We want a tracked inspection robot for the fire and rescue vehicle builders we supply. They stow it in the truck and sell it with the vehicle. An operator then drives it into a smoky building ahead of the crew and watches the video. Reckon on 100 a year. On the flat it should do at least 1.8 m/s. It has to take a 30 degree slope or stair with 60 kg of kit on its back, get over a single 300 mm step, and come back out over the same rubble from an 1100 mm corridor where it may not be able to turn. Keep it within 850 mm wide and 1750 mm long, and it must be able to make itself 1100 mm or shorter for lifts and the truck locker. Ready to run, without the kit, I want 128 kg, so four people can lift it.

It runs on 48 V for 2 hours at a mean draw of 500 W. Hoses and puddles mean IP67, but nobody will drive it through open flame. The camera should see all round. The emergency stop has to hold it on the slope, and the picture must stay on afterwards. A brigade workshop should be able to change a track with hand tools.

Aim for a works cost of about 20,000 euros, with no more than 40,000 euros of tooling in total. We have laser cutting, press brakes, TIG and spot welding, CNC turning and milling, routers, broaching, hobbing, grinding, a rubber press, injection moulding, paint and an electronics bench. Outside we can call on sand, investment and die casters, forges, extruders, heat treaters, platers and board makers.

## Design

**What the stairs and the corridor ask for**

The pieces add up to an estimated 147 kg, over the 128 kg asked for, so I size everything for 147 + 60 = 207 kg, or 2.03 kN.

- Slope: 2030 x sin 30° / 2 = 508 N a side. At the track's cord radius of 122 mm that is 62 N·m.
- Standing on its arms: each end carries 1015 N at 335 mm, or 340 N·m.
- Energy: 500 W x 2 h = 1000 Wh.

**1. Short tracks with four tracked flippers**

A plain round-ended track climbs to about its axle height, so a 300 mm step would need end wheels some 600 mm across. A long fixed track would break the 1100 mm limit. I therefore use a 725 mm wheelbase and swinging, tracked flippers 335 mm between centres. Upright, they leave the robot 995 mm long. Turned down by 7° until their tips touch the ground, they stretch the support to 725 + 2 x 335 x cos 7° = 1390 mm, four nosings of a stair with 340 mm pitch.

One front pair would be lighter. But even with its flippers up the robot needs about 1.2 m to turn, so in the 1100 mm corridor it must reverse over whatever it climbed. Both ends get a pair.

**2. Flippers on the wheel axes, and a track that still comes off**

With the flipper pivots on the end-wheel axes, the main wheels can drive the flipper tracks too. The price is that a flipper shaft runs through every end wheel, so no axle can slide to slacken the track. Sliding an axle would mean sliding its flipper reducer as well.

Instead, the idler wheel is split: ten teeth stay on the hub, and a segment with the other eight is held by four M6 screws. Without the segment there is about 90 mm of slack, and the horns need 48 mm. The cord loop sits at 2 x 725 + 2π x 122 = 2216.5 mm and is wound 2 mm shorter, which gives the first tension. Later, a top roller on a swinging arm takes up 15 mm, or 0.7 %.

**3. Travel drives lying crosswise**

The axles are full of flipper shaft, so the motors sit beside them. Each gearmotor is 349 mm long and the hull is 428 mm wide inside, so one goes at each end.

- A 1000 W motor at 3000 rpm, a 10:1 planetary stage and a 15 to 27 tooth chain give 18:1: 167 rpm, or 2.13 m/s.
- Output is 52 N·m rated and 150 N·m peak. The slope's 62 N·m is therefore short-time duty.
- The 10 N·m motor brake holds 180 N·m at the axle, nearly three times the slope's need. Chain pull is then 180 / 0.0547 = 3.3 kN, against about 17.8 kN breaking load for 08B-1.

**4. Overhung axles built on the bench**

Each hollow 42CrMo4 axle is 50 mm across and runs in two 6010 bearings, 40 mm between centres, in a flanged housing. Braking can load both runs: with 680 N of first tension that is 2 x (180 / 0.122 + 680) = 4300 N, so I take 4.5 kN. If one flipper's tip takes the whole 600 N·m at which its drive slips, that is 600 / 0.335 = 1.8 kN, or 1.9 kN at the shaft's bearing, which lies a little inboard. The outer axle bearing then sees (4.5 x 77 + 1.9 x 133) / 40 = 15 kN, against a static rating of about 16 kN. The flipper track's own tension adds little, since the flipper shaft pushes back inside the same axle. But almost nothing is left for that track's thrust on the ground and for side loads: each 100 N of thrust adds about 100 x 145 / 40 = 360 N. Thrust and side loads must be added up before release, and if the sum passes the rating, the bearings must be stronger or stand further apart. They are then to be tested under all these loads together.

**5. One drive for each flipper pair**

Four separate drives would allow independent angles, but two more would add about 19 kg. One 400 W motor at each end works through 25:1 planetary and 40:1 worm stages. At 18°/s, 500 N·m takes 500 x 0.314 = 157 W, which leaves room for worm losses. The need is 340 N·m. A clutch slips at 600 N·m. If one flipper takes all of that, the 25 mm neck of its hardened shaft sees about 200 MPa in shear.

Each flipper is a 10 mm 6061 plate. A jack screw and slider tension its track.

**6. Wheels that let mud out**

Toothed wheels are 6061. Each tooth gap has a cheek on one side only, inboard and outboard by turns: it guides the track's horns and leaves the other side open for mud. Road wheels and rollers are turned acetal with sealed bearings. Moulding them would spend tooling money on three sizes, of 200 to 800 pieces a year each.

**7. A welded hull under a cast cover**

Mass rules out a steel hull. The tub is 4 mm and the sides 6 mm 5052, with the housing seats milled after welding, when distortion is over. The cover has bevels, side shelves and a sloping control panel. In sheet that means many watertight seams, and a die-casting tool could take the whole tooling budget. It is therefore sand-cast in A356, with 4 mm walls and 18 M6 screws. Sleeves stop the sponge gasket at 4 mm from 6.

On a bare cover, 60 kg of kit would pull down a 30° stair with 294 N and could slide off onto the crew. Four lashing eyes are therefore welded to the hull's end walls, cut from the 10 mm plate that falls out of the rim. Their holes stand above the cover's edge, so that no strap bears on it. They carry slings too, but only once the kit is off. If two of the four take all 147 kg on legs 1.1 m long, each leg pulls 820 N; doubled for a jerk that is 1.64 kN, so I take 1.7 kN. The eye's neck then sees about 21 MPa, and 5052 softened by welding yields at about 65 MPa.

**8. A stop that leaves the picture on**

The 48 V, 30 Ah pack holds 1440 Wh and lies low in the middle. The 24 V and 12 V converter is fed ahead of the contactor, so camera and radio survive a stop. One stop contact drops the contactor and the drivers' torque; the other cuts the brakes' 24 V, and they close. No cable runs to the flippers. Leads to the cover allow it to be lifted 150 mm and unplugged.

The camera is a bought pan-tilt unit with a slip ring. Close to the deck, its axis would lie 70 mm below the top of the aerial post, which would hide 7° of the view. Four 200 mm pillars lift the axis to 744 mm above the floor, 130 mm over the post. Bearings, motors, reducers, drivers, radios, chains, seals and the aramid cord loops are bought too.

**Making 100 a year**

- Hull sheets, lashing eyes, shelves and tray: laser-cut 5052, bent where needed.
- Carriers, tensioner arms and flipper plates: laser-cut 6061, then drilled and milled.
- Axles, shafts, hubs and sprockets: turned steel, then milled, broached, hobbed or ground as each needs.
- Toothed wheels: turned and milled. Camera pillars: turned and tapped.
- Tracks: rubber press-moulded round the cord loop, with one mould for each of two sizes.
- Video post: turned plastic, so that it passes radio.

**Order of assembly**

1. Weld the hull, machine the seats, paint.
2. Build the axle cartridges on the bench, lower them in and push them out through the sides.
3. Fit travel drives and chains, driver shelves, then flipper drives, shimmed into line on a ground bar.
4. Slide in the flipper shafts; fit collars and seals.
5. Fit carriers and end wheels, with the idler gaps outward. Lay on the tracks, release the brakes, give half a turn and close the gaps.
6. Fit flippers and their tracks.
7. Fit battery, electronics tray and the equipped cover.

**Check against the brief**

- Speed 1.8 m/s: met by gearing, 2.13 m/s.
- 30° with 60 kg: to be tested. The slope's 62 N·m a side is over the motors' rating and allows short runs only. Pivot turns need an estimated 80 to 110 N·m a side, also above rating. Duration is to be tested. If it is too short for a stairwell, the motors must be larger, since gearing down by 62 / 52 would leave only 1.79 m/s.
- 60 kg on the deck: to be proof-loaded, and so are the lashing eyes with their welds and the 4 mm wall behind them. Straps from the four eyes keep the kit from sliding off on a stair and hitting the crew. The deck has little clear length between camera and post. How long is the buyer's kit?
- 300 mm step: to be tested. The tip axis passes that height at 30° up.
- Reversing out of an 1100 mm corridor: flippers at both ends allow it; to be tested.
- Width 850 mm: met, 770 mm over the hub bolts. Length 1750 mm: met, 1581 mm, or 1601 mm with the flippers' track adjusters right out. Short length 1100 mm: met, 995 mm.
- Mass 128 kg: missed, at an estimated 147 kg. A bulkier catalogue worm reducer would make it about 158 kg. Question to the buyer: may five people lift it, at 29 kg each, or 32 kg with that reducer, against 32 kg for four at 128 kg? If not, 19 or 30 kg must come out.
- 48 V, 2 h at 500 W: met, 1440 / 500 = 2.9 h with a new pack.
- IP67: to be tested.
- All-round view: met at the horizon, with the camera's axis at 744 mm, the post's top at 614 mm and the whips' at 732 mm. Straight behind, the post still hides the near floor, up to 744 x 436 / 130 = 2.5 m from the camera, or 1.5 m beyond the flipper tips. Kit on the deck also hides floor on both sides of the post, and over 744 - 360 = 384 mm high it hides the horizon behind. Two thin whip antennas cross the view downward. May they stay in view? The camera makes the robot 807 mm high. Does the locker take that?
- Stop holds the slope: the brakes do, with 180 N·m against 62 N·m; the tracks' grip on a wet slope is to be tested. Picture stays on: met by the converter's feed.
- Track change with hand tools: to be tested. Both flippers of that side come off first, and the brake needs 24 V to release. Unless the robot's own controls can give that in the workshop, the travel motors need a hand release.
- Works cost of 20,000 euros and tooling of 40,000 euros: not shown. Laser-cut plate, sand casting, turned wheels and one drive per flipper pair help, but the made and bought parts, the cover's pattern, the two track moulds and the spline tools must be priced before release.

Other trade-offs: a dead robot's brakes stay shut and it has no tow eyes, so it is lifted in slings. They are shackled to the lashing eyes, so that none can slip, and their legs must be at least 1.1 m long; the sprung whips give way to them. Inside a building no hoist may reach it, so its recovery stays open: must a crew be able to drag it out? Then it needs tow eyes and a brake release worked from outside. A travel motor comes out only after the flipper drive and shelf above it. A main track stretched by more than 0.7 % is replaced.

**Answers still to come**

The buyer's answers on the kit's length, on five lifters, on the whips, on the locker's height and on recovering a dead robot hold up the release.

design.py (build123d, millimetres) builds the pieces and their assembly, and ends with product, the parts list, where each made piece names the folder of its shop programs. Its other words: bodies: what moves as one, the first standing still; joins: how the copies of a body hold; joints: a tree, each at 0 in the pose drawn; couples: gears, screws, belts and cables; rolls: how it runs on the floor; cables: drawn only; order: each copy with the way it comes from, and how far; show: about six seconds of the product at work; along: threaded on before the wire is fixed; carries: the load of its use; yearly: how many are made in a year; spec: the ratings, loads, sizes and flows of such a product; drives: what moves each axis; tools: tool points with their payload. Part 1 of 4:

FILE: design.py
"""Tracked firefighting inspection robot: a sealed hull on two tracks, with two driven pairs of tracked flippers.

The camera end (-x) is the front. Pieces that lie on a cross axis are built along z, and their
z is the distance from the robot's middle plane.
"""

import math
from functools import cache

from build123d import *


# ---- Axes
WHEELBASE, AXLE_Z, ARM, DROOP = 725, 135, 335, 2.5
PIVOT_X = WHEELBASE / 2
FLIPPER_DOWN, FLIPPER_UP = 45, 90  # from level
CAMERA_X, CAMERA_PAN, CAMERA_TILT = -224, -20, -45

# ---- Tracks and wheels
WHEEL_R, TIP_R, WHEEL_TEETH = 119, 80, 18
BAND, MAIN_LUG, FLIPPER_LUG = 6, (10, 22, 15), (7, 29, 23)  # a lug's height, root and tip
PLY_T, PLY_EDGE, PLY_STUD = 1.5, 4, 4
HORN_HEIGHT, HORN_ROOT, HORN_TIP = 15, 23, 9
HORN_WIDTH, HORN_TIP_WIDTH, HORN_WAY = 21, 15, 22
MAIN_Y, MAIN_WIDTH, MAIN_LINKS = 265, 80, 52
FLIPPER_Y, FLIPPER_WIDTH, FLIPPER_LINKS = 333, 42, 31
PADDLE_R, RING_R, RING_WIDTH, WEB, WHEEL_HUB_D = 113, 98, 28, 6, 72
NOTCH_R, NOTCH_AT, NOTCH_FLANK = 6.5, 107.5, 27
WINDOWS, WINDOW_D, WINDOW_CIRCLE = 6, 54, 134
DOWEL, DOWEL_CIRCLE, DOWEL_DEPTH, DOWEL_PLAY = (6, 20), 61, 11, 0.1
MAIN_RIM = (MAIN_Y - 38, MAIN_Y + 38)
FLIPPER_RIM = (FLIPPER_Y - 20, FLIPPER_Y + 20)
MAIN_HUB = (MAIN_Y - RING_WIDTH / 2, MAIN_RIM[1])
FLIPPER_WHEEL_HUB = (MAIN_RIM[1], FLIPPER_Y - RING_WIDTH / 2 + WEB)
ROAD_R, ROAD_PITCH, ROAD_WIDTH = 57, 158, 62
ROAD_DROP = WHEEL_R - ROAD_R
ROAD_PLACES = [(-ROAD_PITCH, -ROAD_DROP), (0, -ROAD_DROP), (ROAD_PITCH, -ROAD_DROP), (0, ROAD_DROP)]
ROAD_BEARINGS = (250, 283)
CARRIER_T, CARRIER_STEM, CARRIER_FOOT, CARRIER_BOTTOM, CARRIER_SHOULDER, CARRIER_TOP = 10, 176, 370, -90, -36, 112
CARRIER_BOLTS = [(x, z) for x in (-71, 71) for z in range(-44, 56, 33)]
CARRIER_STEP = (44, 68)  # only the tensioner's side has the full height
STUB_FLANGE_D, STUB_FLANGE_T, STUB_CIRCLE, STUB_SPIGOT = 50, 7, 37, (20, 5)

# ---- Fitting the main track
# The flipper shafts run through both end wheels, so neither axle can slide, and the idler wheel is split instead. Without its segment, and with the gap
# turned outward, it leaves the track 90 of slack, of which the horns need 48 to pass over wheel and rollers. Half a turn then draws the track taut:
# its cords are wound 1 to 3 shorter than they sit, and pull with 230 to 680 N while the top run lies flat.
SPLIT_X, SPLIT_GAP, SPLIT_BLEND, LAP_HALF, LAP_CORNER = -18, 0.2, 10.5, 86, 6
SEGMENT_BORE, SEGMENT_SCREWS = WHEEL_HUB_D + 0.1, [(0, y) for y in (-75, -53, 53, 75)]

# ---- Main track tensioner, behind the top roller: heights from the axles
SWING = (-2, 60)  # degrees; the roller rises by 75 and takes up 15, or 0.7 %, as the track stretches in use
SWING_T, SWING_WIDTH, SWING_HEAD_D, SWING_BLEND = 12, 28, 42, 16
SWING_PIVOT, SWING_CLAMP, SWING_TAIL, WRENCH_SQUARE = (-70, 92), (-38, 5), (-101, 96), 9.8  # for a 3/8 inch square drive, ISO 1174
SWING_BOLT, TENSIONER_BOLT = 35, 75
HEAD_SINK, HEAD_GROOVE, HEAD_RECESS_D, SQUARE_HOLE, NECK_SINK_D = 5.6, 22, 26, 10.8, 14  # for DIN 603 heads and necks
TOP_ROLLER_FACE = 244

# ---- Hull
HULL_X, HULL_Y, FLOOR_Z, RIM_Z, CHINE = 465, 220, 55, 270, 45
TUB_T, TUB_BEND, SIDE_T, RIM_T, RIM_WIDTH = 4, 5, 6, 10, 28
FLANGE_X, FLANGE_Y, FLANGE_R = 467, 222, 14
EYE_X, EYE_Y, EYE_Z, EYE_R, EYE_HOLE, EYE_WELD = 483.5, 203, 292, 13.5, 16, 50  # within the tracks' length, and beside the hull's stiff corners
INSIDE_X, INSIDE_Y, INSIDE_Z = HULL_X - TUB_T, HULL_Y - SIDE_T, FLOOR_Z + TUB_T
COVER_SCREW_X, COVER_SCREW_Y = 450, 205
COVER_SCREWS = [(COVER_SCREW_X * i / 3, COVER_SCREW_Y * j / 3) for i in range(-3, 4) for j in (-3, -1, 1, 3) if abs(i) == 3 or abs(j) == 3]
ISOLATOR_Y, VENT_Y, STERN_Z = -130, 130, 215
BULKHEAD_T, BULKHEAD_FLANGE, BULKHEAD_TOP, NUT_LINE = 3, 28, 173, 19
BAY_X, DRIVE_BULKHEAD_X, DRIVE_BULKHEAD_END = 84, 250, 118
SHELF_SCREW_Y, BATTERY_EAR_Y = 100, 152
RAIL_Y, RAIL_WIDTH, RAIL_HEIGHT, RAIL_SCREW_X, RAIL_THREAD_DEPTH = 52, 16, 30, 56, 18
SHIM, SHIM_T, FOOT_HOLE, FOOT_WASHER = (30, 35, 9), 2, 12, (8.4, 21, 4)  # packs of 0 to 4 and wide holes take up 2 of weld distortion each way
RAIL_HOLE_D, RAIL_HOLE_PITCH = 16, 28
RAIL_RELIEF = (38, 3)  # length and depth: it clears the reducer's boss and encoder when the shims are out
RAIL_TOP = INSIDE_Z + RAIL_HEIGHT
REDUCER_SEAT = RAIL_TOP + SHIM_T
CODING_STUD_Y = 136

# ---- Cover: heights from its underside
GASKET_T, GASKET_SQUEEZED, GASKET_STOP_D, SEAL_T, SEAL_SQUEEZED, BONDED_T = 6, 4, 10, 2, 1.6, 1
COVER_Z = RIM_Z + RIM_T + GASKET_SQUEEZED
COVER_WALL, COVER_FLANGE, COVER_SHELF, COVER_DECK, COVER_BLEND = 4, 5, 46, 76, 8
FOOT_X, FOOT_Y, DECK_FRONT, DECK_REAR, DECK_Y = 438, 187, -405, 320, 175
SPINE_Y, SPINE_FOOT_Y, RAMP_TOP, RAMP_FOOT = 111, 117, 8, 40
PANEL_SLOPE = math.degrees(math.atan2(COVER_DECK - COVER_FLANGE, FOOT_X - DECK_REAR))
PANEL = {"stop": (93, 84, 22), "start": (93, 20, 16), "socket": (93, -46, 20), "gauge": (48, 20, 20)}  # down the slope, across, thread
POST_X, GLANDS, WHIP_X, WHIP_Y = 189, [(-86, -8), (250, 0)], 330, 142
CAMERA_CIRCLE, CAMERA_LIFT, CAMERA_PILLAR_D, POST_CIRCLE = 166, 200, 14, 74

# ---- Hollow axles in their housings
AXLE_D, AXLE_BORE, AXLE_COLLAR_D, AXLE_END = 50, 34, 60, 337
AXLE_STARTS = {"Hollow axle": 120, "Idler axle": 172}
AXLE_BEARING, AXLE_BEARINGS, AXLE_SEAL_AT, SPACER_D = (50, 80, 16), (180, 220), 238, 58
AXLE_COLLAR, SEAL_LEAD = (AXLE_BEARINGS[1] + AXLE_BEARING[2], MAIN_HUB[0]), (56, 5)  # DIN 3760
CLIP_GROOVE, CLIP_GROOVE_D = 2.15, 47  # DIN 471
LOCK_NUT, NUT_PITCH, NUT_RELIEF, NUT_RELIEF_D = (70, 11), 1.5, 3.15, 47.7  # DIN 981 KM10
NEEDLE, NEEDLE_AT, NEEDLE_SEAL_AT = (30, 37, 20), 311, 332
BUSH, BUSH_FLANGE, SHAFT_COLLAR, COLLAR_SCREW_X = (32, 38, 12), (46, 4), (54, 15), 21
SPROCKET_HUB_Y, SPROCKET_HUB_D = 132, 66
KEY, KEY_DEPTH, WHEEL_KEY, SPROCKET_KEY = (14, 9), 5.5, (253, 303), (138, 178)  # DIN 6885-1
KEYWAY_TO = AXLE_D / 2 - KEY_DEPTH + KEY[1] + 0.3
HOUSING_D, HOUSING_FLANGE_D, HOUSING_FLANGE_T, HOUSING_CIRCLE, HOUSING_END = 90, 128, 12, 112, 247
SPOT_FACE_D, SPOT_FACE, SEAT_LEAD = 130, 0.5, 1
ORING_D, ORING_CORD, ORING_Y = 86, 2.5, 217.6
SLIP, PRESS, END_PLAY = 0.02, 0.03, 0.2
KEYED_D, BEARING_SEAT_D, NEEDLE_SEAT, BUSH_SEAT = AXLE_D - SLIP, AXLE_D + 0.01, NEEDLE[1] - PRESS, BUSH[1] - PRESS

# ---- Flipper shafts
SHAFT_D, SHAFT_ENDS, NECK_D, NECK_R, NECKS, CONE = 30, (18, 373.5), 25, 4, ((39, 96), (339.5, 355)), 20
SPLINE_MODULE, SPLINE_TEETH, SPLINE_ANGLE, SPLINE_SHIFT, SPLINE_PLAY = 1, 26, 20, 0.8, 0.08  # involute spline JIS D 2001 28 x 26 x 1, flank fit
SPLINE_D, SPLINE_BORE, SPLINE_GAP_D = 27.8, 26, 28
SPLINE_ROOT_D = SPLINE_MODULE * (SPLINE_TEETH + 2 * SPLINE_SHIFT - 2.5)  # the hob leaves 0.25 more room at the root than the standard
THRUST, THRUST_AT = (30.2, 47, 2), AXLE_END + END_PLAY

# ---- Flippers: x runs from the pivot to the tip
PLATE_R, PLATE_TIP_R, PLATE_TIP_X = 110, 68, 328
PLATE_Y, PLATE_T, PLATE_POCKETS, PLATE_POCKET_D, PLATE_POCKET_CIRCLE, PLATE_POCKET_DEPTH = 362, 10, 8, 54, 154, 7
PLATE_FACE, PLATE_SLOT, HUB_HOLE = PLATE_Y + PLATE_T, 7.2, 8.4
HUB_D, HUB_T, HUB_CIRCLE, HUB_RECESS_D, HUB_SEAT = 96, 8, 76, 52, 374
HUB_PILOT_D, HUB_RECESS_CORNER = 60, 3  # the flange hangs on the wall between the pilot and the recess's chamfered corner
CAP_D, CAP_T = 44, 4.5
TAKE_UP, CLAMP_SPREAD, HEEL_SCREW_X, CLAMP_DISC_D, CLAMP_DISC_T = 10, 22, 240, 60, 6
SLIDER_X, SLIDER_WIDTH, SLIDER_T, HEEL_END, HEEL_HEIGHT, RIDGE_END, RIDGE_HEIGHT = (222, 366), 62, 9, 250, 20, 232, 32
JACK_X, JACK_SIZE, JACK_SCREWS, JACK_BOLT = 176, (34, 50, 20), (20, 36), 80
ROLLER_X, ROLLER_R, ROLLER_WIDTH, ROLLER_BEARINGS = 177, 35, 40, (314, 344)
ROLLER_FOOT, ROLLER_SPIGOT = (36, 7), (16, 5)
TAPER = math.asin((WHEEL_R - TIP_R) / ARM)
ROLLER_OFFSET = (WHEEL_R - ROLLER_R - ROLLER_X * math.sin(TAPER)) / math.cos(TAPER)
TIP_WIDTH, TIP_DISC_T, TIP_CIRCLE, TIP_BEARINGS = 38, 2, 106, (317, 340)
TIP_DISH, TIP_WEB, TIP_WINDOW_D = (22, 60), 8, 24
TIP_FOOT_D, TIP_FOOT_T, TIP_THREAD_DEPTH, SLIDER_WINDOW_X, SLIDER_WINDOW_D = 56, 6, 13, 278, 40
WHEEL_BEARING, ROLLER_BEARING = (15, 35, 11), (12, 28, 8)  # 6202, 6001

# ---- Drives, laid out for the rear end; the front end is the same, turned round
MOTOR_X, MOTOR_Z, GEARBOX_FACE, GEARBOX_PILOT, GEARBOX_CIRCLE, GEARBOX_RATIO = 181, 116, 122, 60, 76, 10
BRACKET_T, BRACKET_BODY, BRACKET_FOOT, BRACKET_EAR, BRACKET_SLOT, PAD_T = 20, 86, 148, 20, (56, 65), 15
CHAIN_TAKE_UP = 7  # 2.2 % of wear
BRACKET_BASE = INSIDE_Z + PAD_T - MOTOR_Z
PAD_LUG, CHAIN_JACK_Z, CHAIN_JACK_BOLT = (84, 98), PAD_T + BRACKET_EAR / 2, 40
PAD_HOLES = (-BRACKET_SLOT[0] - CHAIN_TAKE_UP, BRACKET_SLOT[1] - CHAIN_TAKE_UP)
CUSHION, CUSHION_Y, MOTOR_FRAME = (70, 80, 3), -80, 110
CHAIN_PITCH, CHAIN_LINKS, CHAIN_ROLLER, TOOTH_WIDTH, SEAT_R, TOOTH_FLANK = 12.7, 50, 8.5, 7.2, 4.4, 25  # ISO 606 08B-1
AXLE_TEETH, MOTOR_TEETH, SPROCKET_Y, MOTOR_HUB_Y, MOTOR_HUB_D, OUTPUT_D = 27, 15, 153.7, 128, 42, 20
CHAIN_SPAN = math.hypot(PIVOT_X - MOTOR_X, AXLE_Z - MOTOR_Z)
CHAIN_SLOPE = math.degrees(math.atan2(AXLE_Z - MOTOR_Z, PIVOT_X - MOTOR_X))
SET_SCREW_Y = 148
WORM_CENTRES, WORM_MODULE, WORM_D, WORM_RATIO, PRESTAGE_RATIO = 90, 3.15, 53, 40, 25  # DIN 3976; it carries 500 N m at 3 rpm by BS 721
WORM_HALF, WORM_R, WORM_FLANGE_X, WORM_FOOT, WORM_FOOT_T, WORM_OUTPUT_D = 45, 73, -85, 24, 15, 40
ENCODER_CIRCLE, ENCODER_SCREW_Y, ENCODER_END = 82, 72.5, 77

# ---- Electrics
BATTERY, BATTERY_PAD, EAR_T, PILLAR = (160, 330, 150), 2.2, 3, 40
SHELF_T, SHELF_Y, TRAY_T = 4, 126, 4
SHELF_TOP, TRAY_Z = BULKHEAD_TOP + SHELF_T, BULKHEAD_TOP + EAR_T + PILLAR
TRAY_TOP, TRAY = TRAY_Z + TRAY_T, (172, 364)
DRIVERS = {"Travel driver": (184, 80, 140, 90, 45), "Flipper driver": (184, -84, 120, 80, 34)}  # x, y, length, width, height
MODULES = {"Converter": (44, 64, 110, 72, 32), "Control radio": (-44, 45, 84, 56, 22), "Video radio": (-44, 135, 84, 68, 28),
           "Contactor": (44, -37, 80, 64, 50), "Fuse": (26, -130, 90, 30, 26), "Precharge relay": (64, -130, 76, 30, 28), "Minus post": (44, 150, 52, 64, 20),
           "Branch fuses": (-44, -148, 64, 80, 28), "Auxiliary fuses": (-133, -156, 52, 36, 24), "Charge fuse": (-168, -156, 52, 24, 24)}
TRAY_WING, RESISTOR, RESISTOR_AT = (-184, -130), (140, 60, 14), (184, -4)
MODULE_FOOT, STRIP_INSET, TERMINAL_INSET = 3, 22, 17
COOL_MODULES, TRAY_LEDGE = ("Control radio", "Contactor", "Minus post", "Branch fuses"), (9, 14)  # the tray is open under these and under the board
BOARD, BOARD_AT, BOARD_HOLES, STANDOFF = (76, 110, 1.6), (-42, -57), (66, 100), 12
SOCKETS = {"radio": (-18, 46), "camera": (0, 46), "CAN": (17, 46), "supply": (-20, -46), "start": (-6, -46), "stop": (8, -46), "precharge": (20, -46), "contactor": (28, -34)}

# ---- Camera and post: heights from their undersides
CAMERA_R, CAMERA_FLANGE_D, CAMERA_FLANGE_T, CAMERA_SEAM, CAMERA_AXIS, BALL_HALF, PLUG_Z = 63, 186, 7, 56, 184, 41, 35
POST_PAD_D, POST_PAD_T, POST_FOOT_D, POST_FOOT_T, POST_BALL_R, POST_BALL_Z, POST_NECK_D = 94, 10, 92, 9, 28, 54, 34
POST_SQUARE, POST_SCREW_ANGLE = 72, -65
POST_STEM_D, POST_SOCKET, POST_CUP_D, POST_CUP, POST_TUBE_D, POST_TOP, POST_BORE, POST_SLOT = 22, 42, 50, (104, 156), 46, 244, 8, -22

EDGE_BREAK = 0.5  # on cut edges that a hand or a cable meets
CLEARANCE = {3: 3.4, 4: 4.5, 5: 5.5, 6: 6.6, 8: 9, 10: 11}
PITCH = {3: 0.5, 4: 0.7, 5: 0.8, 6: 1, 8: 1.25, 10: 1.5}
CORE = {3: 2.5, 4: 3.3, 5: 4.2, 6: 5, 8: 6.8, 10: 8.5}
CLINCH = {5: (6.4, 8.7, 2), 6: (8.75, 11, 4)}  # a clinch nut's hole, body and height
UP = (Align.CENTER, Align.CENTER, Align.MIN)
DOWN = (Align.CENTER, Align.CENTER, Align.MAX)


# ---------------------------------------------------------------- sketches that several pieces share

def polar(r, degrees):
    return r * math.cos(math.radians(degrees)), r * math.sin(math.radians(degrees))


def bolt_circle(d, count, start=0):
    return [polar(d / 2, start + 360 * k / count) for k in range(count)]


def grid(length, width):
    return [(i * length / 2, j * width / 2) for i in (-1, 1) for j in (-1, 1)]


def corners(section):
    """The (r, z) corners of a turned section that is given as (diameter, z) or (diameter, z, chamfer)."""
    points, out = [Vector(row[0] / 2, row[1]) for row in section], []
    for k, (row, here) in enumerate(zip(section, points)):
        near = (points[k - 1], points[(k + 1) % len(points)])
        out += [here + (other - here).normalized() * row[2] for other in near] if len(row) > 2 else [here]
    return [(p.X, p.Y) for p in out]


def half_section(section):
    """The sketch to revolve about z."""
    with BuildSketch(Plane.XZ) as sketch:
        Polygon(*corners(section), align=None)
    return sketch.sketch


def teardrop(r1, r2, span):
    """Two circles, span apart along x, with their tangents."""
    touch = 90 - math.degrees(math.asin((r1 - r2) / span))
    (x1, y1), (x2, y2) = polar(r1, touch), polar(r2, touch)
    with BuildSketch() as sketch:
        with BuildLine():
            ThreePointArc((x1, y1), (-r1, 0), (x1, -y1))
            Line((x1, -y1), (span + x2, -y2))
            ThreePointArc((span + x2, -y2), (span + r2, 0), (span + x2, y2))
            Line((span + x2, y2), (x1, y1))
        make_face()
    return sketch.sketch


def loop_stations(r1, teeth1, r2, teeth2, span, count, phase):
    """x, y and outward angle of each link of a loop round two wheels; the first link lies at `phase` on the first wheel."""
    touch = 90 - math.degrees(math.asin((r1 - r2) / span))
    round1, round2 = teeth1 * (360 - 2 * touch) / 360, teeth2 * 2 * touch / 360
    straight = (count - round1 - round2) / 2

    def on_first(angle):
        return (*polar(r1, angle), angle)

    def on_second(angle):
        return (span + polar(r2, angle)[0], polar(r2, angle)[1], angle)

    def between(a, b, share):
        return (a[0] + (b[0] - a[0]) * share, a[1] + (b[1] - a[1]) * share, a[2])

    stations = []
    for k in range(count):
        n = (k + (phase - touch) * teeth1 / 360) % count
        if n <= round1:
            stations.append(on_first(touch + n * 360 / teeth1))
        elif n <= round1 + straight:
            stations.append(between(on_first(-touch), on_second(-touch), (n - round1) / straight))
        elif n <= round1 + straight + round2:
            stations.append(on_second(-touch + (n - round1 - straight) * 360 / teeth2))
        else:
            stations.append(between(on_second(touch), on_first(touch), (n - round1 - straight - round2) / straight))
    return stations


def notch(at, radius, flank, depth):
    """A tooth gap that opens toward +x: a round root about (at, 0) and straight flanks."""
    (x, y), (dx, dy) = polar(radius, 90 + flank), polar(depth, flank)
    with BuildSketch() as sketch:
        with BuildLine():
            ThreePointArc((at + x, y), (at - radius, 0), (at + x, -y))
            Polyline((at + x, -y), (at + x + dx, -y - dy), (at + x + dx, y + dy), (at + x, y))
        make_face()
    return sketch.sketch


def spline_points(internal=False):
    """Involute spline, with a tooth of the shaft on +x."""
    pitch_r, slope = SPLINE_MODULE * SPLINE_TEETH / 2, math.radians(SPLINE_ANGLE)
    base_r = pitch_r * math.cos(slope)
    thickness = SPLINE_MODULE * (math.pi / 2 + 2 * SPLINE_SHIFT * math.tan(slope)) - (0 if internal else SPLINE_PLAY)
    low, high = (SPLINE_BORE, SPLINE_GAP_D) if internal else (SPLINE_ROOT_D, SPLINE_D)
    radii = (low / 2, (low + high) / 4, high / 2)

    def involute(r):
        angle = math.acos(min(base_r / r, 1))
        return math.tan(angle) - angle

    flank = [(r, math.degrees(thickness / 2 / pitch_r + involute(pitch_r) - involute(r))) for r in radii]
    tooth = [(r, -a) for r, a in flank] + flank[::-1]
    return [polar(r, a + 360 * k / SPLINE_TEETH) for k in range(SPLINE_TEETH) for r, a in tooth]


def tapped(d, depth):
    """A blind tapped hole below z = 0, to be subtracted: the thread, and three pitches of core hole under it."""
    with BuildPart() as hole:
        Cylinder(d / 2, depth, align=DOWN)
        Cylinder(CORE[d] / 2, depth + 3 * PITCH[d], align=DOWN)
    return hole.part


def outlines(plate):
    """The outer edges of both faces of a flat piece."""
    return [edge for face in plate.faces().filter_by(Plane.XY) for edge in face.outer_wire().edges()]


def turned(section):
    with BuildPart() as piece:
        revolve(half_section(section), Axis.Z)
    return piece.part


def ring(bore, outside, width, edge=0.3):
    return turned([(bore, 0, edge), (outside, 0, edge), (outside, width, edge), (bore, width, edge)])


# ---------------------------------------------------------------- hull

def hull_profile(inset, top):
    """The hull's side view, inset from its outer skin, with the radii of the tub's bends."""
    slant = inset * math.tan(math.radians(22.5))
    half = [(HULL_X - CHINE - slant, FLOOR_Z + inset), (HULL_X - inset, FLOOR_Z + CHINE + slant), (HULL_X - inset, top)]
    with BuildSketch() as sketch:
        Polygon(*half, *[(-x, z) for x, z in half[::-1]], align=None)
        fillet(sketch.vertices().filter_by(lambda v: v.Y < top - 1), TUB_BEND + TUB_T - inset)
    return sketch.sketch


STERN_HOLES = [(ISOLATOR_Y, 20.5), (VENT_Y, 12.5)]


def make_hull_tub():
    with BuildPart() as tub:
        with BuildSketch(Plane.XZ):
            add(hull_profile(0, RIM_Z))
            add(hull_profile(TUB_T, RIM_Z), mode=Mode.SUBTRACT)
        extrude(amount=INSIDE_Y, both=True)
        with BuildSketch(Plane.YZ.offset(INSIDE_X)):
            for y, d in STERN_HOLES:
                with Locations((y, STERN_Z)):
                    Circle(d / 2)
        extrude(amount=TUB_T, mode=Mode.SUBTRACT)
    return tub.part


HOUSING_SEATS = [(end * PIVOT_X, AXLE_Z) for end in (-1, 1)]
SIDE_HOLES = [(x + dx, z + dz) for x, z in HOUSING_SEATS for dx, dz in bolt_circle(HOUSING_CIRCLE, 6)] + [(x, AXLE_Z + z) for x, z in CARRIER_BOLTS]


def make_hull_side():
    """Its inner face is at z = 0, where the housings seat on spot faces, and a chamfer leads their O-rings in."""
    with BuildPart() as side:
        extrude(hull_profile(0, RIM_Z), SIDE_T)
        with Locations(*HOUSING_SEATS):
            Hole(HOUSING_D / 2)
            Cylinder(SPOT_FACE_D / 2, SPOT_FACE, align=UP, mode=Mode.SUBTRACT)
        chamfer(side.edges().filter_by(GeomType.CIRCLE).filter_by(lambda e: abs(e.radius - HOUSING_D / 2) < 0.01).group_by()[0], SEAT_LEAD)
        with Locations(*SIDE_HOLES):
            Hole(CLEARANCE[6] / 2)
    return side.part


def rim_sketch():
    with BuildSketch() as sketch:
        RectangleRounded(2 * FLANGE_X, 2 * FLANGE_Y, FLANGE_R)
        RectangleRounded(2 * (FLANGE_X - RIM_WIDTH), 2 * (FLANGE_Y - RIM_WIDTH), 10, mode=Mode.SUBTRACT)
    return sketch.sketch


def make_hull_rim():
    with BuildPart() as rim:
        extrude(rim_sketch(), RIM_T)
        chamfer(rim.faces().filter_by(Plane.XY).edges(), EDGE_BREAK)
        with Locations(*COVER_SCREWS):
            Hole(6 / 2)
    return rim.part


def make_lashing_eye():
    """Cut from the plate that falls out of the rim, and welded to end wall and rim. Its hole takes a shackle above the cover's edge"""
    top, foot = RIM_Z + RIM_T, RIM_Z - EYE_WELD
    with BuildPart() as eye:
        with BuildSketch(Plane.XZ):
            Polygon((HULL_X, foot), (HULL_X + 5, foot), (EYE_X + EYE_R, top), (EYE_X + EYE_R, EYE_Z), (EYE_X - EYE_R, EYE_Z), (EYE_X - EYE_R, top),
                    (FLANGE_X, top), (FLANGE_X, RIM_Z), (HULL_X, RIM_Z), align=None)
            with Locations((EYE_X, EYE_Z)):
                Circle(EYE_R)
                Circle(EYE_HOLE / 2, mode=Mode.SUBTRACT)
        extrude(amount=RIM_T / 2, both=True)
    return eye.part


def make_cover_gasket():
    """Closed-cell sponge; it grips a sleeve round each screw, which stops its squeeze at a third"""
    with BuildPart() as gasket:
        extrude(rim_sketch(), GASKET_T)
        with Locations(*COVER_SCREWS):
            Hole((GASKET_STOP_D - 0.4) / 2)
    return gasket.part


BULKHEAD_HEIGHT, BULKHEAD_WINDOW, BULKHEAD_WINDOW_Z = BULKHEAD_TOP - INSIDE_Z, 56, 52
BATTERY_BULKHEAD = dict(ends=(-INSIDE_Y, INSIDE_Y), nuts=(-BATTERY_EAR_Y, -SHELF_SCREW_Y, SHELF_SCREW_Y, BATTERY_EAR_Y), windows=(-50, 50), studs=(CODING_STUD_Y,))
DRIVE_BULKHEAD = dict(ends=(-INSIDE_Y, DRIVE_BULKHEAD_END), nuts=(-SHELF_SCREW_Y, SHELF_SCREW_Y), windows=(-150, 0), studs=())


def bulkhead(ends, nuts, windows, studs):
    """A web across the floor with a flange for clinch nuts"""
    t, h = BULKHEAD_T, BULKHEAD_HEIGHT
    with BuildPart() as wall:
        with BuildSketch(Plane.XZ.offset(-ends[1])) as angle:
            Polygon((0, 0), (t, 0), (t, h - t), (BULKHEAD_FLANGE, h - t), (BULKHEAD_FLANGE, h), (0, h), align=None)
            fillet(angle.vertices().sort_by_distance((0, h, 0))[0], 2 * t)
            fillet(angle.vertices().sort_by_distance((t, h - t, 0))[0], t)
        extrude(amount=ends[1] - ends[0])
        with Locations(*[(NUT_LINE, y, h) for y in nuts]):
            Hole(CLINCH[5][0] / 2, t)
        for y in studs:
            with Locations((NUT_LINE, y, h)):
                Hole(5 / 2, t)
        with BuildSketch(Plane.YZ):
            with Locations(*[(y, BULKHEAD_WINDOW_Z) for y in windows]):
                Circle(BULKHEAD_WINDOW / 2)
        extrude(amount=t, mode=Mode.SUBTRACT)
    return wall.part


def make_battery_bulkhead():
    return bulkhead(**BATTERY_BULKHEAD)


def make_drive_bulkhead():
    return bulkhead(**DRIVE_BULKHEAD)


RAIL_ENDS = (DRIVE_BULKHEAD_X + BULKHEAD_T - PIVOT_X, HULL_X - CHINE - (TUB_BEND + TUB_T) * math.tan(math.radians(22.5)) - PIVOT_X)


def make_reducer_rail():
    """Two of them carry a flipper drive on shims, and take its torque into floor, chine and bulkhead. They are finished before welding"""
    start, end = RAIL_ENDS
    with BuildPart() as rail:
        with BuildSketch(Plane.XZ):
            Polygon((start, 0), (end, 0), (end + RAIL_HEIGHT, RAIL_HEIGHT), (start, RAIL_HEIGHT), align=None)
        extrude(amount=RAIL_WIDTH / 2, both=True)
        with Locations((0, 0, RAIL_HEIGHT)):
            Box(RAIL_RELIEF[0], RAIL_WIDTH, RAIL_RELIEF[1], align=DOWN, mode=Mode.SUBTRACT)
        with Locations((0, 0, RAIL_HEIGHT)), GridLocations(2 * RAIL_SCREW_X, 0, 2, 1):
            add(tapped(8, RAIL_THREAD_DEPTH), mode=Mode.SUBTRACT)
        with Locations(Pos(0, 0, RAIL_HEIGHT / 2) * Rot(90, 0, 0)), GridLocations(RAIL_HOLE_PITCH, 0, 3, 1):
            Hole(RAIL_HOLE_D / 2)
    return rail.part


def make_motor_pad():
    """A jack screw in its lug pushes the motor's bracket away from the axle, and takes the chain's pull"""
    start, (lug, end), top = -BRACKET_FOOT / 2 - CHAIN_TAKE_UP, PAD_LUG, PAD_T + BRACKET_EAR
    with BuildPart() as pad:
        with BuildSketch(Plane.XZ):
            Polygon((start, 0), (end, 0), (end, top), (lug, top), (lug, PAD_T), (start, PAD_T), align=None)
        extrude(amount=BRACKET_T / 2, both=True)
        with Locations(*[(x, 0) for x in PAD_HOLES]):
            Hole(8 / 2)
        with Locations(Pos(end, 0, CHAIN_JACK_Z) * Rot(0, 90, 0)):
            Hole(8 / 2)
    return pad.part


def make_motor_cushion():
    """One lies under the travel motor's free end and one over it"""
    with BuildPart() as cushion:
        with BuildSketch():
            RectangleRounded(*CUSHION[:2], 5)
        extrude(amount=CUSHION[2])
    return cushion.part


# ---------------------------------------------------------------- cover

def cover_body(inset, bottom, blend):
    """The deck with its bevels, rear spine and side shelves, inset from the outer skin."""
    def slope(foot, top, low, high, way):
        lean = (top - foot) / (high - low)
        return lambda z: foot + lean * (z - low) - way * inset * math.hypot(1, lean)

    front, rear = slope(-FOOT_X, DECK_FRONT, COVER_FLANGE, COVER_DECK, -1), slope(FOOT_X, DECK_REAR, COVER_FLANGE, COVER_DECK, 1)
    flank = slope(FOOT_Y, DECK_Y, COVER_FLANGE, COVER_DECK, 1)
    ramp, spine = slope(RAMP_FOOT, RAMP_TOP, COVER_SHELF, COVER_DECK, 1), slope(SPINE_FOOT_Y, SPINE_Y, COVER_SHELF, COVER_DECK, 1)
    with BuildPart() as body:
        for z in (bottom, COVER_DECK - inset):
            with BuildSketch(Plane.XY.offset(z)):
                Polygon((front(z), -flank(z)), (rear(z), -flank(z)), (rear(z), flank(z)), (front(z), flank(z)), align=None)
        loft(ruled=True)
        for side in (-1, 1):
            for z in (COVER_SHELF - inset, COVER_DECK + 1):
                with BuildSketch(Plane.XY.offset(z)):
                    Polygon(*[(ramp(z), side * spine(z)), (FLANGE_X, side * spine(z)), (FLANGE_X, side * FLANGE_Y), (ramp(z), side * FLANGE_Y)][::side], align=None)
            loft(ruled=True, mode=Mode.SUBTRACT)
        fillet(body.edges().filter_by(lambda e: e.center().Z > bottom + 1), blend)
    return body.part


def panel_place(control):
    down, y, _ = PANEL[control]
    return Pos(DECK_REAR, y, COVER_DECK) * Rot(0, PANEL_SLOPE, 0) * Pos(down, 0, 0)


CAMERA_BOLTS = [(CAMERA_X + x, y) for x, y in bolt_circle(CAMERA_CIRCLE, 4)]
POST_BOLTS = [(POST_X + x, y) for x, y in bolt_circle(POST_CIRCLE, 4)]
WHIPS = [(WHIP_X, -WHIP_Y), (WHIP_X, WHIP_Y)]
COVER_HOLES = ([(Pos(x, y, COVER_FLANGE), CLEARANCE[6]) for x, y in COVER_SCREWS] + [(Pos(x, y, COVER_DECK), CLEARANCE[6]) for x, y in CAMERA_BOLTS]
               + [(Pos(x, y, COVER_DECK), CLEARANCE[5]) for x, y in POST_BOLTS] + [(Pos(x, y, COVER_DECK), 12.5) for x, y in GLANDS]
               + [(Pos(x, y, COVER_SHELF), 12.5) for x, y in WHIPS] + [(panel_place(c), PANEL[c][2] + 0.5) for c in PANEL])


@cache
def cover_skin():
    with BuildPart() as skin:
        with BuildSketch():
            RectangleRounded(2 * FLANGE_X, 2 * FLANGE_Y, FLANGE_R)
        extrude(amount=COVER_FLANGE, taper=2)
        add(cover_body(0, COVER_FLANGE - 2, COVER_BLEND))
        foot = skin.faces().filter_by(Plane.XY).filter_by(lambda f: abs(f.center().Z - COVER_FLANGE) < 0.01)[0]
        fillet(foot.inner_wires()[0].edges(), 4)
    return skin.part


def cover_hollow():
    return cover_body(COVER_WALL, -6, COVER_BLEND - 3)


def make_cover():
    with BuildPart() as cover:
        add(cover_skin())
        add(cover_hollow(), mode=Mode.SUBTRACT)
        for size in {d for _, d in COVER_HOLES}:
            with Locations(*[place for place, d in COVER_HOLES if d == size]):
                Hole(size / 2, COVER_FLANGE + 2)
    return cover.part


# ---------------------------------------------------------------- axles, wheels and tracks

BEARING_D, BEARING_W = AXLE_BEARING[1:]
HOUSING_BORE = BEARING_D - 0.02  # M7: the housing is warmed, and slips over its bearings
HOUSING_SEAT = INSIDE_Y + SPOT_FACE
HOUSING_FLANGE = HOUSING_SEAT - HOUSING_FLANGE_T
SPACER = (AXLE_BEARINGS[0] + BEARING_W, AXLE_BEARINGS[1])
HOUSING_SECTION = [
    (HOUSING_BORE, AXLE_BEARINGS[0], 0.5), (HOUSING_D + 2, AXLE_BEARINGS[0], 1), (HOUSING_D + 2, HOUSING_FLANGE), (HOUSING_FLANGE_D, HOUSING_FLANGE, 1),
    (HOUSING_FLANGE_D, HOUSING_SEAT, 0.5), (HOUSING_D - 0.1, HOUSING_SEAT), (HOUSING_D - 0.1, ORING_Y - 1.6), (ORING_D, ORING_Y - 1.6), (ORING_D, ORING_Y + 1.6),
    (HOUSING_D - 0.1, ORING_Y + 1.6), (HOUSING_D - 0.1, HOUSING_END, 1), (HOUSING_BORE, HOUSING_END, 0.8), (HOUSING_BORE, SPACER[1] - END_PLAY),
    (BEARING_D - 6, SPACER[1] - END_PLAY), (BEARING_D - 6, SPACER[0]), (HOUSING_BORE, SPACER[0])]
SPACER_SECTION = [(AXLE_D + 0.2, SPACER[0], 0.5), (SPACER_D, SPACER[0], 0.3), (SPACER_D, SPACER[1], 0.3), (AXLE_D + 0.2, SPACER[1], 0.5)]


def make_bearing_housing():
    with BuildPart() as housing:
        revolve(half_section(HOUSING_SECTION), Axis.Z)
        with Locations((0, 0, HOUSING_SEAT)), PolarLocations(HOUSING_CIRCLE / 2, 6):
            Hole(6 / 2)
    return housing.part


def make_bearing_spacer():
    """It lies between the inner rings, so that neither the press nor the lock nut loads the balls"""
    with BuildPart() as spacer:
        revolve(half_section(SPACER_SECTION), Axis.Z)
    return spacer.part


def groove(d, root, start, width):
    return [(d, start), (root, start), (root, start + width), (d, start + width)]


CLIP_AT = AXLE_BEARINGS[0] - CLIP_GROOVE - 0.05
RELIEFS = (SPROCKET_HUB_Y - 1, FLIPPER_WHEEL_HUB[1] + 1 - NUT_RELIEF)
AXLE_KEYS = {"Hollow axle": (SPROCKET_KEY, WHEEL_KEY), "Idler axle": (WHEEL_KEY,)}


def axle_section(name, stock=0):
    """Lock nuts clamp the hubs against the collar; the seats of hubs and bearings and the seal's land are ground"""
    start, keyed, seat, land = AXLE_STARTS[name], KEYED_D + 2 * stock, BEARING_SEAT_D + 2 * stock, AXLE_COLLAR_D + 2 * stock
    bore, bush_end = NEEDLE_SEAT - 2 * stock, start + BUSH[2] + 0.5
    if SPROCKET_KEY in AXLE_KEYS[name]:
        inboard = [(AXLE_D, start, 1.2), *groove(AXLE_D, NUT_RELIEF_D, RELIEFS[0], NUT_RELIEF)[:3], (keyed, RELIEFS[0] + NUT_RELIEF), (keyed, AXLE_BEARINGS[0]), (seat, AXLE_BEARINGS[0])]
    else:
        inboard = [(KEYED_D, start, 1.2), *groove(KEYED_D, CLIP_GROOVE_D, CLIP_AT, CLIP_GROOVE)[:3], (seat, CLIP_AT + CLIP_GROOVE)]
    return [(BUSH_SEAT, start, 0.5), *inboard, (seat, AXLE_COLLAR[0]), (land, AXLE_COLLAR[0], 0.5), (land, AXLE_COLLAR[1] - SEAL_LEAD[1]), (SEAL_LEAD[0], AXLE_COLLAR[1]),
            (keyed, AXLE_COLLAR[1]), (keyed, RELIEFS[1]), *groove(AXLE_D, NUT_RELIEF_D, RELIEFS[1], NUT_RELIEF)[1:], (AXLE_D, AXLE_END, 1.2),
            (bore, AXLE_END, 0.5), (bore, NEEDLE_AT), (AXLE_BORE, NEEDLE_AT), (AXLE_BORE, bush_end), (BUSH_SEAT, bush_end)]


def hollow_axle(name):
    with BuildPart() as axle:
        revolve(half_section(axle_section(name)), Axis.Z)
        with BuildSketch(Plane.YZ.offset(AXLE_D / 2 - KEY_DEPTH)):
            for start, end in AXLE_KEYS[name]:
                with Locations((0, (start + end) / 2)):
                    SlotOverall(end - start, KEY[0], rotation=90)
        extrude(amount=2 * KEY_DEPTH, mode=Mode.SUBTRACT)
    return axle.part


def make_hollow_axle():
    return hollow_axle("Hollow axle")


def make_idler_axle():
    return hollow_axle("Idler axle")


def rim_section(middle, rim):
    """Thin paddles carry the band, and a ring in the middle takes its horns."""
    inner, outer = middle - RING_WIDTH / 2, middle + RING_WIDTH / 2
    return [(2 * PADDLE_R, inner), (2 * PADDLE_R, rim[0]), (2 * WHEEL_R, rim[0], 1), (2 * WHEEL_R, rim[1], 1), (2 * PADDLE_R, rim[1]), (2 * PADDLE_R, outer), (2 * RING_R, outer)]


def wheel_section(middle, rim, hub):
    """A track wheel: a web at the ring's inner face leads to the hub."""
    inner, web = middle - RING_WIDTH / 2, middle - RING_WIDTH / 2 + WEB
    inboard = [(WHEEL_HUB_D, hub[0]), (WHEEL_HUB_D, inner)] if hub[0] < inner else []
    outboard = [(WHEEL_HUB_D, web), (WHEEL_HUB_D, hub[1])] if hub[1] > web else []
    return [(AXLE_D, hub[0], 0.8), *inboard, *rim_section(middle, rim), (2 * RING_R, web), *outboard, (AXLE_D, hub[1], 0.8)]


def keyway(width, to):
    with BuildSketch() as sketch:
        Rectangle(to, width, align=(Align.MIN, Align.CENTER))
    return sketch.sketch


WINDOW_ANGLES = [30 + 360 * k / WINDOWS for k in range(WINDOWS)]
IDLER_WINDOWS, SEGMENT_WINDOWS = WINDOW_ANGLES[::5], WINDOW_ANGLES[2:4]


def track_wheel(section, middle, rim, windows=WINDOW_ANGLES):
    """Each tooth gap keeps a cheek of the ring, inboard and outboard by turns; the cheeks guide the horns, and mud leaves by the open side."""
    with BuildPart() as wheel:
        revolve(half_section(section), Axis.Z)
        for side, first in ((1, 0), (-1, 360 / WHEEL_TEETH)):
            for start, direction in ((HORN_WAY / 2, side), (RING_WIDTH / 2, -side)):
                with BuildSketch(Plane.XY.offset(middle - side * start)), PolarLocations(0, WHEEL_TEETH // 2, first):
                    add(notch(NOTCH_AT, NOTCH_R, NOTCH_FLANK, 20))
                extrude(amount=direction * (rim[1] - rim[0]), mode=Mode.SUBTRACT)
        with Locations(*[polar(WINDOW_CIRCLE / 2, angle) for angle in windows]):
            Cylinder(WINDOW_D / 2, rim[1], align=UP, mode=Mode.SUBTRACT)
    return wheel.part


DOWELS = bolt_circle(DOWEL_CIRCLE, 2, 90)
MAIN_SECTION = wheel_section(MAIN_Y, MAIN_RIM, MAIN_HUB)


def keyed_wheel(windows):
    """It is keyed to the axle, and two dowels in its hub drive the flipper wheel."""
    with BuildPart() as wheel:
        add(track_wheel(MAIN_SECTION, MAIN_Y, MAIN_RIM, windows))
        extrude(keyway(KEY[0], KEYWAY_TO), MAIN_HUB[1], mode=Mode.SUBTRACT)
        with Locations(*[(x, y, MAIN_HUB[1]) for x, y in DOWELS]):
            Hole((DOWEL[0] - PRESS) / 2, DOWEL_DEPTH)
    return wheel.part


def make_main_wheel():
    return keyed_wheel(WINDOW_ANGLES)


def beside_split(x, side):
    """All of a wheel's face that lies to one side of the line at x."""
    with BuildSketch() as sketch:
        with Locations((x + side * WHEEL_R, 0)):
            Rectangle(2 * WHEEL_R, 3 * WHEEL_R)
    return sketch.sketch


def idler_share():
    with BuildSketch() as sketch:
        add(beside_split(SPLIT_X, 1))
        Circle(WHEEL_HUB_D / 2 + 2)
        fillet(sketch.vertices().filter_by(lambda v: abs(v.X - SPLIT_X) < 0.01 and abs(v.Y) < RING_R), SPLIT_BLEND)
    return sketch.sketch


def make_idler_wheel():
    """The hub with ten of the eighteen teeth; clinch nuts in its web take the segment's screws"""
    with BuildPart() as wheel:
        add(keyed_wheel(IDLER_WINDOWS))
        extrude(idler_share(), MAIN_RIM[1], mode=Mode.INTERSECT)
        with Locations(*[(x, y, MAIN_Y) for x, y in SEGMENT_SCREWS]):
            Hole(CLINCH[6][0] / 2)
    return wheel.part


SEGMENT_WEB = (MAIN_HUB[0] + WEB, MAIN_HUB[0] + 2 * WEB)
SEGMENT_SECTION = [(SEGMENT_BORE, SEGMENT_WEB[0], 1), (2 * RING_R, SEGMENT_WEB[0]), (2 * RING_R, MAIN_HUB[0]), *rim_section(MAIN_Y, MAIN_RIM),
                   (2 * RING_R, SEGMENT_WEB[1]), (SEGMENT_BORE, SEGMENT_WEB[1], 0.5)]


def segment_share():
    with BuildSketch() as sketch:
        add(beside_split(SPLIT_X - SPLIT_GAP, -1))
        with Locations((-SPLIT_X, 0)):
            RectangleRounded(RING_R, 2 * LAP_HALF, LAP_CORNER, align=(Align.MAX, Align.CENTER))
        fillet(sketch.vertices().filter_by(lambda v: v.X < SPLIT_X and abs(v.Y) < RING_R), SPLIT_BLEND)
    return sketch.sketch


def make_idler_segment():
    """The other eight teeth. It slides in along the hub, between the track's runs; its web laps the wheel's, and its bore reaches two thirds round the hub"""
    with BuildPart() as segment:
        add(track_wheel(SEGMENT_SECTION, MAIN_Y, MAIN_RIM, SEGMENT_WINDOWS))
        extrude(segment_share(), MAIN_RIM[1], mode=Mode.INTERSECT)
        with Locations(*[(x, y, MAIN_Y) for x, y in SEGMENT_SCREWS]):
            Hole(CLEARANCE[6] / 2)
    return segment.part


def make_flipper_wheel():
    with BuildPart() as wheel:
        add(track_wheel(wheel_section(FLIPPER_Y, FLIPPER_RIM, FLIPPER_WHEEL_HUB), FLIPPER_Y, FLIPPER_RIM))
        with Locations(*[(x, y, FLIPPER_WHEEL_HUB[1]) for x, y in DOWELS]):
            Hole((DOWEL[0] + DOWEL_PLAY) / 2)
    return wheel.part


MAIN_BAND, FLIPPER_BAND = (WHEEL_R, WHEELBASE, MAIN_LINKS, MAIN_WIDTH, 180), (TIP_R, ARM, FLIPPER_LINKS, FLIPPER_WIDTH, 180 + DROOP)


def link_places(far_r, span, links, phase):
    cord1, cord2 = WHEEL_R + BAND / 2, far_r + BAND / 2
    return [Location((x, y), angle) for x, y, angle in loop_stations(cord1, WHEEL_TEETH, cord2, WHEEL_TEETH * cord2 / cord1, span, links, phase)]


def cord_ply(far_r, span, links, width, phase):
    """It lies in the middle of the band and carries the track's pull. Rubber studs under each lug hold it off the mould, and cure into the band"""
    inner, outer, half = (BAND - PLY_T) / 2, (BAND + PLY_T) / 2, width / 2 - PLY_EDGE
    with BuildPart() as ply:
        with BuildSketch():
            add(teardrop(WHEEL_R + outer, far_r + outer, span))
            add(teardrop(WHEEL_R + inner, far_r + inner, span), mode=Mode.SUBTRACT)
        extrude(amount=half, both=True)
        for side in (-1, 1):
            with BuildSketch(Plane.XY.offset(side * half)):
                with Locations(*link_places(far_r, span, links, phase)):
                    Rectangle(BAND, PLY_STUD, align=(Align.MAX, Align.CENTER))
                add(teardrop(WHEEL_R, far_r, span), mode=Mode.SUBTRACT)
            extrude(amount=-side * PLY_STUD)
    return ply.part


def make_main_ply():
    return cord_ply(*MAIN_BAND)


def make_flipper_ply():
    return cord_ply(*FLIPPER_BAND)


def horn():
    """It points to -x from the cord line, and tapers both ways, so that it finds the wheels' gaps and grooves."""
    with BuildPart() as tooth:
        for x, length, width in ((-BAND / 4, HORN_ROOT, HORN_WIDTH), (-BAND / 2 - HORN_HEIGHT, HORN_TIP, HORN_TIP_WIDTH)):
            with BuildSketch(Plane.YZ.offset(x)):
                Rectangle(length, width)
        loft(ruled=True)
    return tooth.part


def track(far_r, span, links, width, phase, tread):
    """An endless rubber band that wholly encloses its cords, with tread lugs outside and drive horns inside."""
    places = link_places(far_r, span, links, phase)
    lug, root, tip = BAND / 2 + tread[0], *tread[1:]
    with BuildPart() as band:
        with BuildSketch():
            add(teardrop(WHEEL_R + BAND, far_r + BAND, span))
            with Locations(*places):
                Polygon((-1, -root / 2), (lug, -tip / 2), (lug, tip / 2), (-1, root / 2), align=None)
            add(teardrop(WHEEL_R, far_r, span), mode=Mode.SUBTRACT)
        extrude(amount=width / 2, both=True)
        with Locations(*places):
            add(horn())
        add(cord_ply(far_r, span, links, width, phase), mode=Mode.SUBTRACT)
    return band.part


def make_main_track():
    return track(*MAIN_BAND, MAIN_LUG)


def make_flipper_track():
    return track(*FLIPPER_BAND, FLIPPER_LUG)


def twin_tread(r, middle, width):
    """Two treads, with a way for the horns between them."""
    return [(2 * r, middle - width / 2, 1.5), *groove(2 * r, 2 * (r - HORN_HEIGHT - 1), middle - HORN_WAY / 2, HORN_WAY), (2 * r, middle + width / 2, 1.5)]


def bearing_seats(d, bearings, width):
    """From the outer seat through the shoulder to the inner seat."""
    return [(d, bearings[1]), (d - 4, bearings[1]), (d - 4, bearings[0] + width), (d, bearings[0] + width)]


PLASTIC_FIT = 0.2
ROAD_FACES, ROAD_SEAT = (MAIN_Y - ROAD_WIDTH / 2, MAIN_Y + ROAD_WIDTH / 2), WHEEL_BEARING[1] - PLASTIC_FIT


def road_wheel_section(back):
    """`back` is the face toward the hull, whose recess clears the axle's foot."""
    return [(ROAD_SEAT, ROAD_BEARINGS[0] - 2, 0.5), (100, ROAD_BEARINGS[0] - 2), (100, back), (2 * ROAD_R, back, 1.5), *twin_tread(ROAD_R, MAIN_Y, ROAD_WIDTH)[1:],
            (50, ROAD_FACES[1]), (50, ROAD_FACES[1] - 1.5), (ROAD_SEAT, ROAD_FACES[1] - 1.5, 0.5), *bearing_seats(ROAD_SEAT, ROAD_BEARINGS, WHEEL_BEARING[2])]


def make_road_wheel():
    with BuildPart() as wheel:
        revolve(half_section(road_wheel_section(ROAD_FACES[0])), Axis.Z)
    return wheel.part


def make_top_roller():
    with BuildPart() as roller:
        revolve(half_section(road_wheel_section(TOP_ROLLER_FACE)), Axis.Z)
    return roller.part


CARRIER_FACE = HULL_Y + CARRIER_T
SWING_FACE, STUB_FACE, STUB_START = CARRIER_FACE + SWING_T, CARRIER_FACE + STUB_FLANGE_T, CARRIER_FACE - STUB_SPIGOT[1]
JOURNAL_D = WHEEL_BEARING[0] - SLIP
ROAD_NUT_AT = ROAD_BEARINGS[1] + WHEEL_BEARING[2] + 0.1

ROAD_AXLE_END, RELIEF, SLEEVE_BORE = ROAD_NUT_AT + 15, 2.65, 10.5
STUB = [(20, ROAD_BEARINGS[0]), (JOURNAL_D, ROAD_BEARINGS[0]), (JOURNAL_D, ROAD_NUT_AT, 0.5)]
STUB_SCREWS = bolt_circle(STUB_CIRCLE, 4, 45)
ROAD_AXLE_SECTION = [
    (0, STUB_START), (STUB_SPIGOT[0] - 0.05, STUB_START, 0.8), (STUB_SPIGOT[0] - 0.05, CARRIER_FACE), (STUB_FLANGE_D, CARRIER_FACE, 0.5), (STUB_FLANGE_D, STUB_FACE, 0.5),
    (20, STUB_FACE, 2), *STUB, (8, ROAD_NUT_AT), (8, ROAD_NUT_AT + RELIEF), (10, ROAD_NUT_AT + RELIEF), (10, ROAD_AXLE_END, 1), (0, ROAD_AXLE_END)]
SLEEVE_SECTION = [(SLEEVE_BORE, SWING_FACE), (30, SWING_FACE, 0.5), (30, SWING_FACE + 4, 0.5), (20, SWING_FACE + 4), *STUB, (SLEEVE_BORE, ROAD_NUT_AT)]


def make_road_axle():
    """Its spigot takes the shear; four screws from the wheel's side take the moment, and stop it turning"""
    with BuildPart() as axle:
        revolve(half_section(ROAD_AXLE_SECTION), Axis.Z)
        with Locations(*[(x, y, STUB_FACE) for x, y in STUB_SCREWS]):
            Hole(CLEARANCE[6] / 2)
    return axle.part


def make_tensioner_sleeve():
    """The top roller's axle: a carriage bolt clamps it to the arm"""
    with BuildPart() as sleeve:
        revolve(half_section(SLEEVE_SECTION), Axis.Z)
    return sleeve.part


STUB_HOLES = [(x + dx, z + dz) for x, z in ROAD_PLACES[:3] for dx, dz in STUB_SCREWS]
SWING_BOLTS, SWING_SLOT_R = [SWING_PIVOT, SWING_CLAMP], math.dist(SWING_PIVOT, SWING_CLAMP)
SWING_CLAMP_ANGLE = math.degrees(math.atan2(SWING_CLAMP[1] - SWING_PIVOT[1], SWING_CLAMP[0] - SWING_PIVOT[0]))
SWING_SLOT = (SWING_CLAMP_ANGLE + SWING[0] - 2, SWING_CLAMP_ANGLE + SWING[1] + 2)  # 2 degrees more at each end for the square neck


def tensioner_arm_sketch():
    stations = [Vector(spot) for spot in (SWING_TAIL, SWING_PIVOT, ROAD_PLACES[3], SWING_CLAMP)]
    with BuildSketch() as sketch:
        for start, end in zip(stations, stations[1:]):
            SlotCenterPoint((start + end) / 2, end, SWING_WIDTH)
        with Locations(ROAD_PLACES[3]):
            Circle(SWING_HEAD_D / 2)
        fillet(sketch.vertices().filter_by(lambda v: v.X < SWING_WIDTH / 2 and math.dist((v.X, v.Y), ROAD_PLACES[3]) < SWING_WIDTH), SWING_BLEND)
        for spot, size in ((ROAD_PLACES[3], SQUARE_HOLE), (SWING_TAIL, WRENCH_SQUARE)):
            with Locations(spot):
                RectangleRounded(size, size, 0.5, mode=Mode.SUBTRACT)
    return sketch.sketch


def make_tensioner_arm():
    """A torque wrench in its tail swings the top roller up against the track, and two nuts clamp it; all three face outward, clear of roller and horns.
    Its top face lies on the carrier"""
    with BuildPart() as lever:
        extrude(tensioner_arm_sketch(), SWING_T)
        with Locations((*ROAD_PLACES[3], SWING_T)):
            Hole(HEAD_RECESS_D / 2, HEAD_SINK)
        with Locations(*[(x, z, SWING_T) for x, z in SWING_BOLTS]):
            CounterSinkHole(CLEARANCE[8] / 2, NECK_SINK_D / 2, counter_sink_angle=90)
    return lever.part


def swing_slot(width):
    with BuildSketch() as sketch:
        with BuildLine(mode=Mode.PRIVATE) as path:
            CenterArc(SWING_PIVOT, SWING_SLOT_R, SWING_SLOT[0], SWING_SLOT[1] - SWING_SLOT[0])
        SlotArc(path.wire(), width)
    return sketch.sketch


def carrier_sketch():
    half = [(CARRIER_FOOT / 2, CARRIER_BOTTOM), (CARRIER_FOOT / 2, CARRIER_SHOULDER), (CARRIER_STEM / 2, CARRIER_SHOULDER), (CARRIER_STEM / 2, CARRIER_TOP)]
    with BuildSketch() as sketch:
        Polygon(*half, *[(-x, z) for x, z in half[::-1]], align=None)
        with Locations(CARRIER_STEP):
            Rectangle(CARRIER_STEM, CARRIER_TOP, align=(Align.MIN, Align.MIN), mode=Mode.SUBTRACT)
        fillet(sketch.vertices(), 10)
        add(swing_slot(CLEARANCE[8]), mode=Mode.SUBTRACT)
        with Locations(SWING_PIVOT):
            RectangleRounded(CLEARANCE[8], CLEARANCE[8], 0.5, mode=Mode.SUBTRACT)
    return sketch.sketch


def make_carrier():
    """Its top face lies on the hull, with a recess and a groove for the heads of the tensioner arm's bolts."""
    with BuildPart() as carrier:
        extrude(carrier_sketch(), CARRIER_T)
        chamfer(outlines(carrier), EDGE_BREAK)
        for spots, d in ((CARRIER_BOLTS, CLEARANCE[6]), (ROAD_PLACES[:3], STUB_SPIGOT[0]), (STUB_HOLES, 6)):
            with Locations(*spots):
                Hole(d / 2)
        with Locations((*SWING_PIVOT, CARRIER_T)):
            Hole(HEAD_GROOVE / 2, HEAD_SINK)
        extrude(Pos(0, 0, CARRIER_T) * swing_slot(HEAD_GROOVE), HEAD_SINK, dir=(0, 0, -1), mode=Mode.SUBTRACT)
    return carrier.part


# ---------------------------------------------------------------- chain drive

def pitch_radius(teeth):
    return CHAIN_PITCH / 2 / math.sin(math.pi / teeth)


def sprocket_d(teeth):
    return round(2 * pitch_radius(teeth) + 5)


TEETH_END = SPROCKET_Y + TOOTH_WIDTH
AXLE_SPROCKET_END = AXLE_BEARINGS[0]
AXLE_SPROCKET_SECTION = [
    (AXLE_D, SPROCKET_HUB_Y, 0.5), (SPROCKET_HUB_D, SPROCKET_HUB_Y, 1), (SPROCKET_HUB_D, SPROCKET_Y), (sprocket_d(AXLE_TEETH), SPROCKET_Y, 1),
    (sprocket_d(AXLE_TEETH), TEETH_END, 1), (SPROCKET_HUB_D, TEETH_END), (SPROCKET_HUB_D, AXLE_SPROCKET_END, 2), (AXLE_D, AXLE_SPROCKET_END, 0.5)]
MOTOR_SPROCKET_SECTION = [
    (OUTPUT_D, MOTOR_HUB_Y, 0.5), (MOTOR_HUB_D, MOTOR_HUB_Y, 1), (MOTOR_HUB_D, SPROCKET_Y), (sprocket_d(MOTOR_TEETH), SPROCKET_Y, 1),
    (sprocket_d(MOTOR_TEETH), TEETH_END, 1), (OUTPUT_D, TEETH_END, 0.5)]
MOTOR_KEY, MOTOR_KEY_DEPTH, MOTOR_KEY_ENDS = 6, 3.5, (130, 162)  # DIN 6885-1
MOTOR_KEY_SEAT = OUTPUT_D / 2 - MOTOR_KEY_DEPTH
MOTOR_KEYWAY_TO = MOTOR_KEY_SEAT + MOTOR_KEY + 0.3


def sprocket(section, teeth, key, keyway_to):
    with BuildPart() as wheel:
        revolve(half_section(section), Axis.Z)
        with BuildSketch():
            with PolarLocations(0, teeth):
                add(notch(pitch_radius(teeth), SEAT_R, TOOTH_FLANK, 5.5))
            add(keyway(key, keyway_to))
        extrude(amount=AXLE_SPROCKET_END, mode=Mode.SUBTRACT)
    return wheel.part


def make_axle_sprocket():
    return sprocket(AXLE_SPROCKET_SECTION, AXLE_TEETH, KEY[0], KEYWAY_TO)


def make_motor_sprocket():
    with BuildPart() as wheel:
        add(sprocket(MOTOR_SPROCKET_SECTION, MOTOR_TEETH, MOTOR_KEY, MOTOR_KEYWAY_TO))
        with Locations(Pos(-MOTOR_HUB_D / 2, 0, SET_SCREW_Y) * Rot(0, -90, 0)):
            Hole(5 / 2, MOTOR_HUB_D / 2)
    return wheel.part
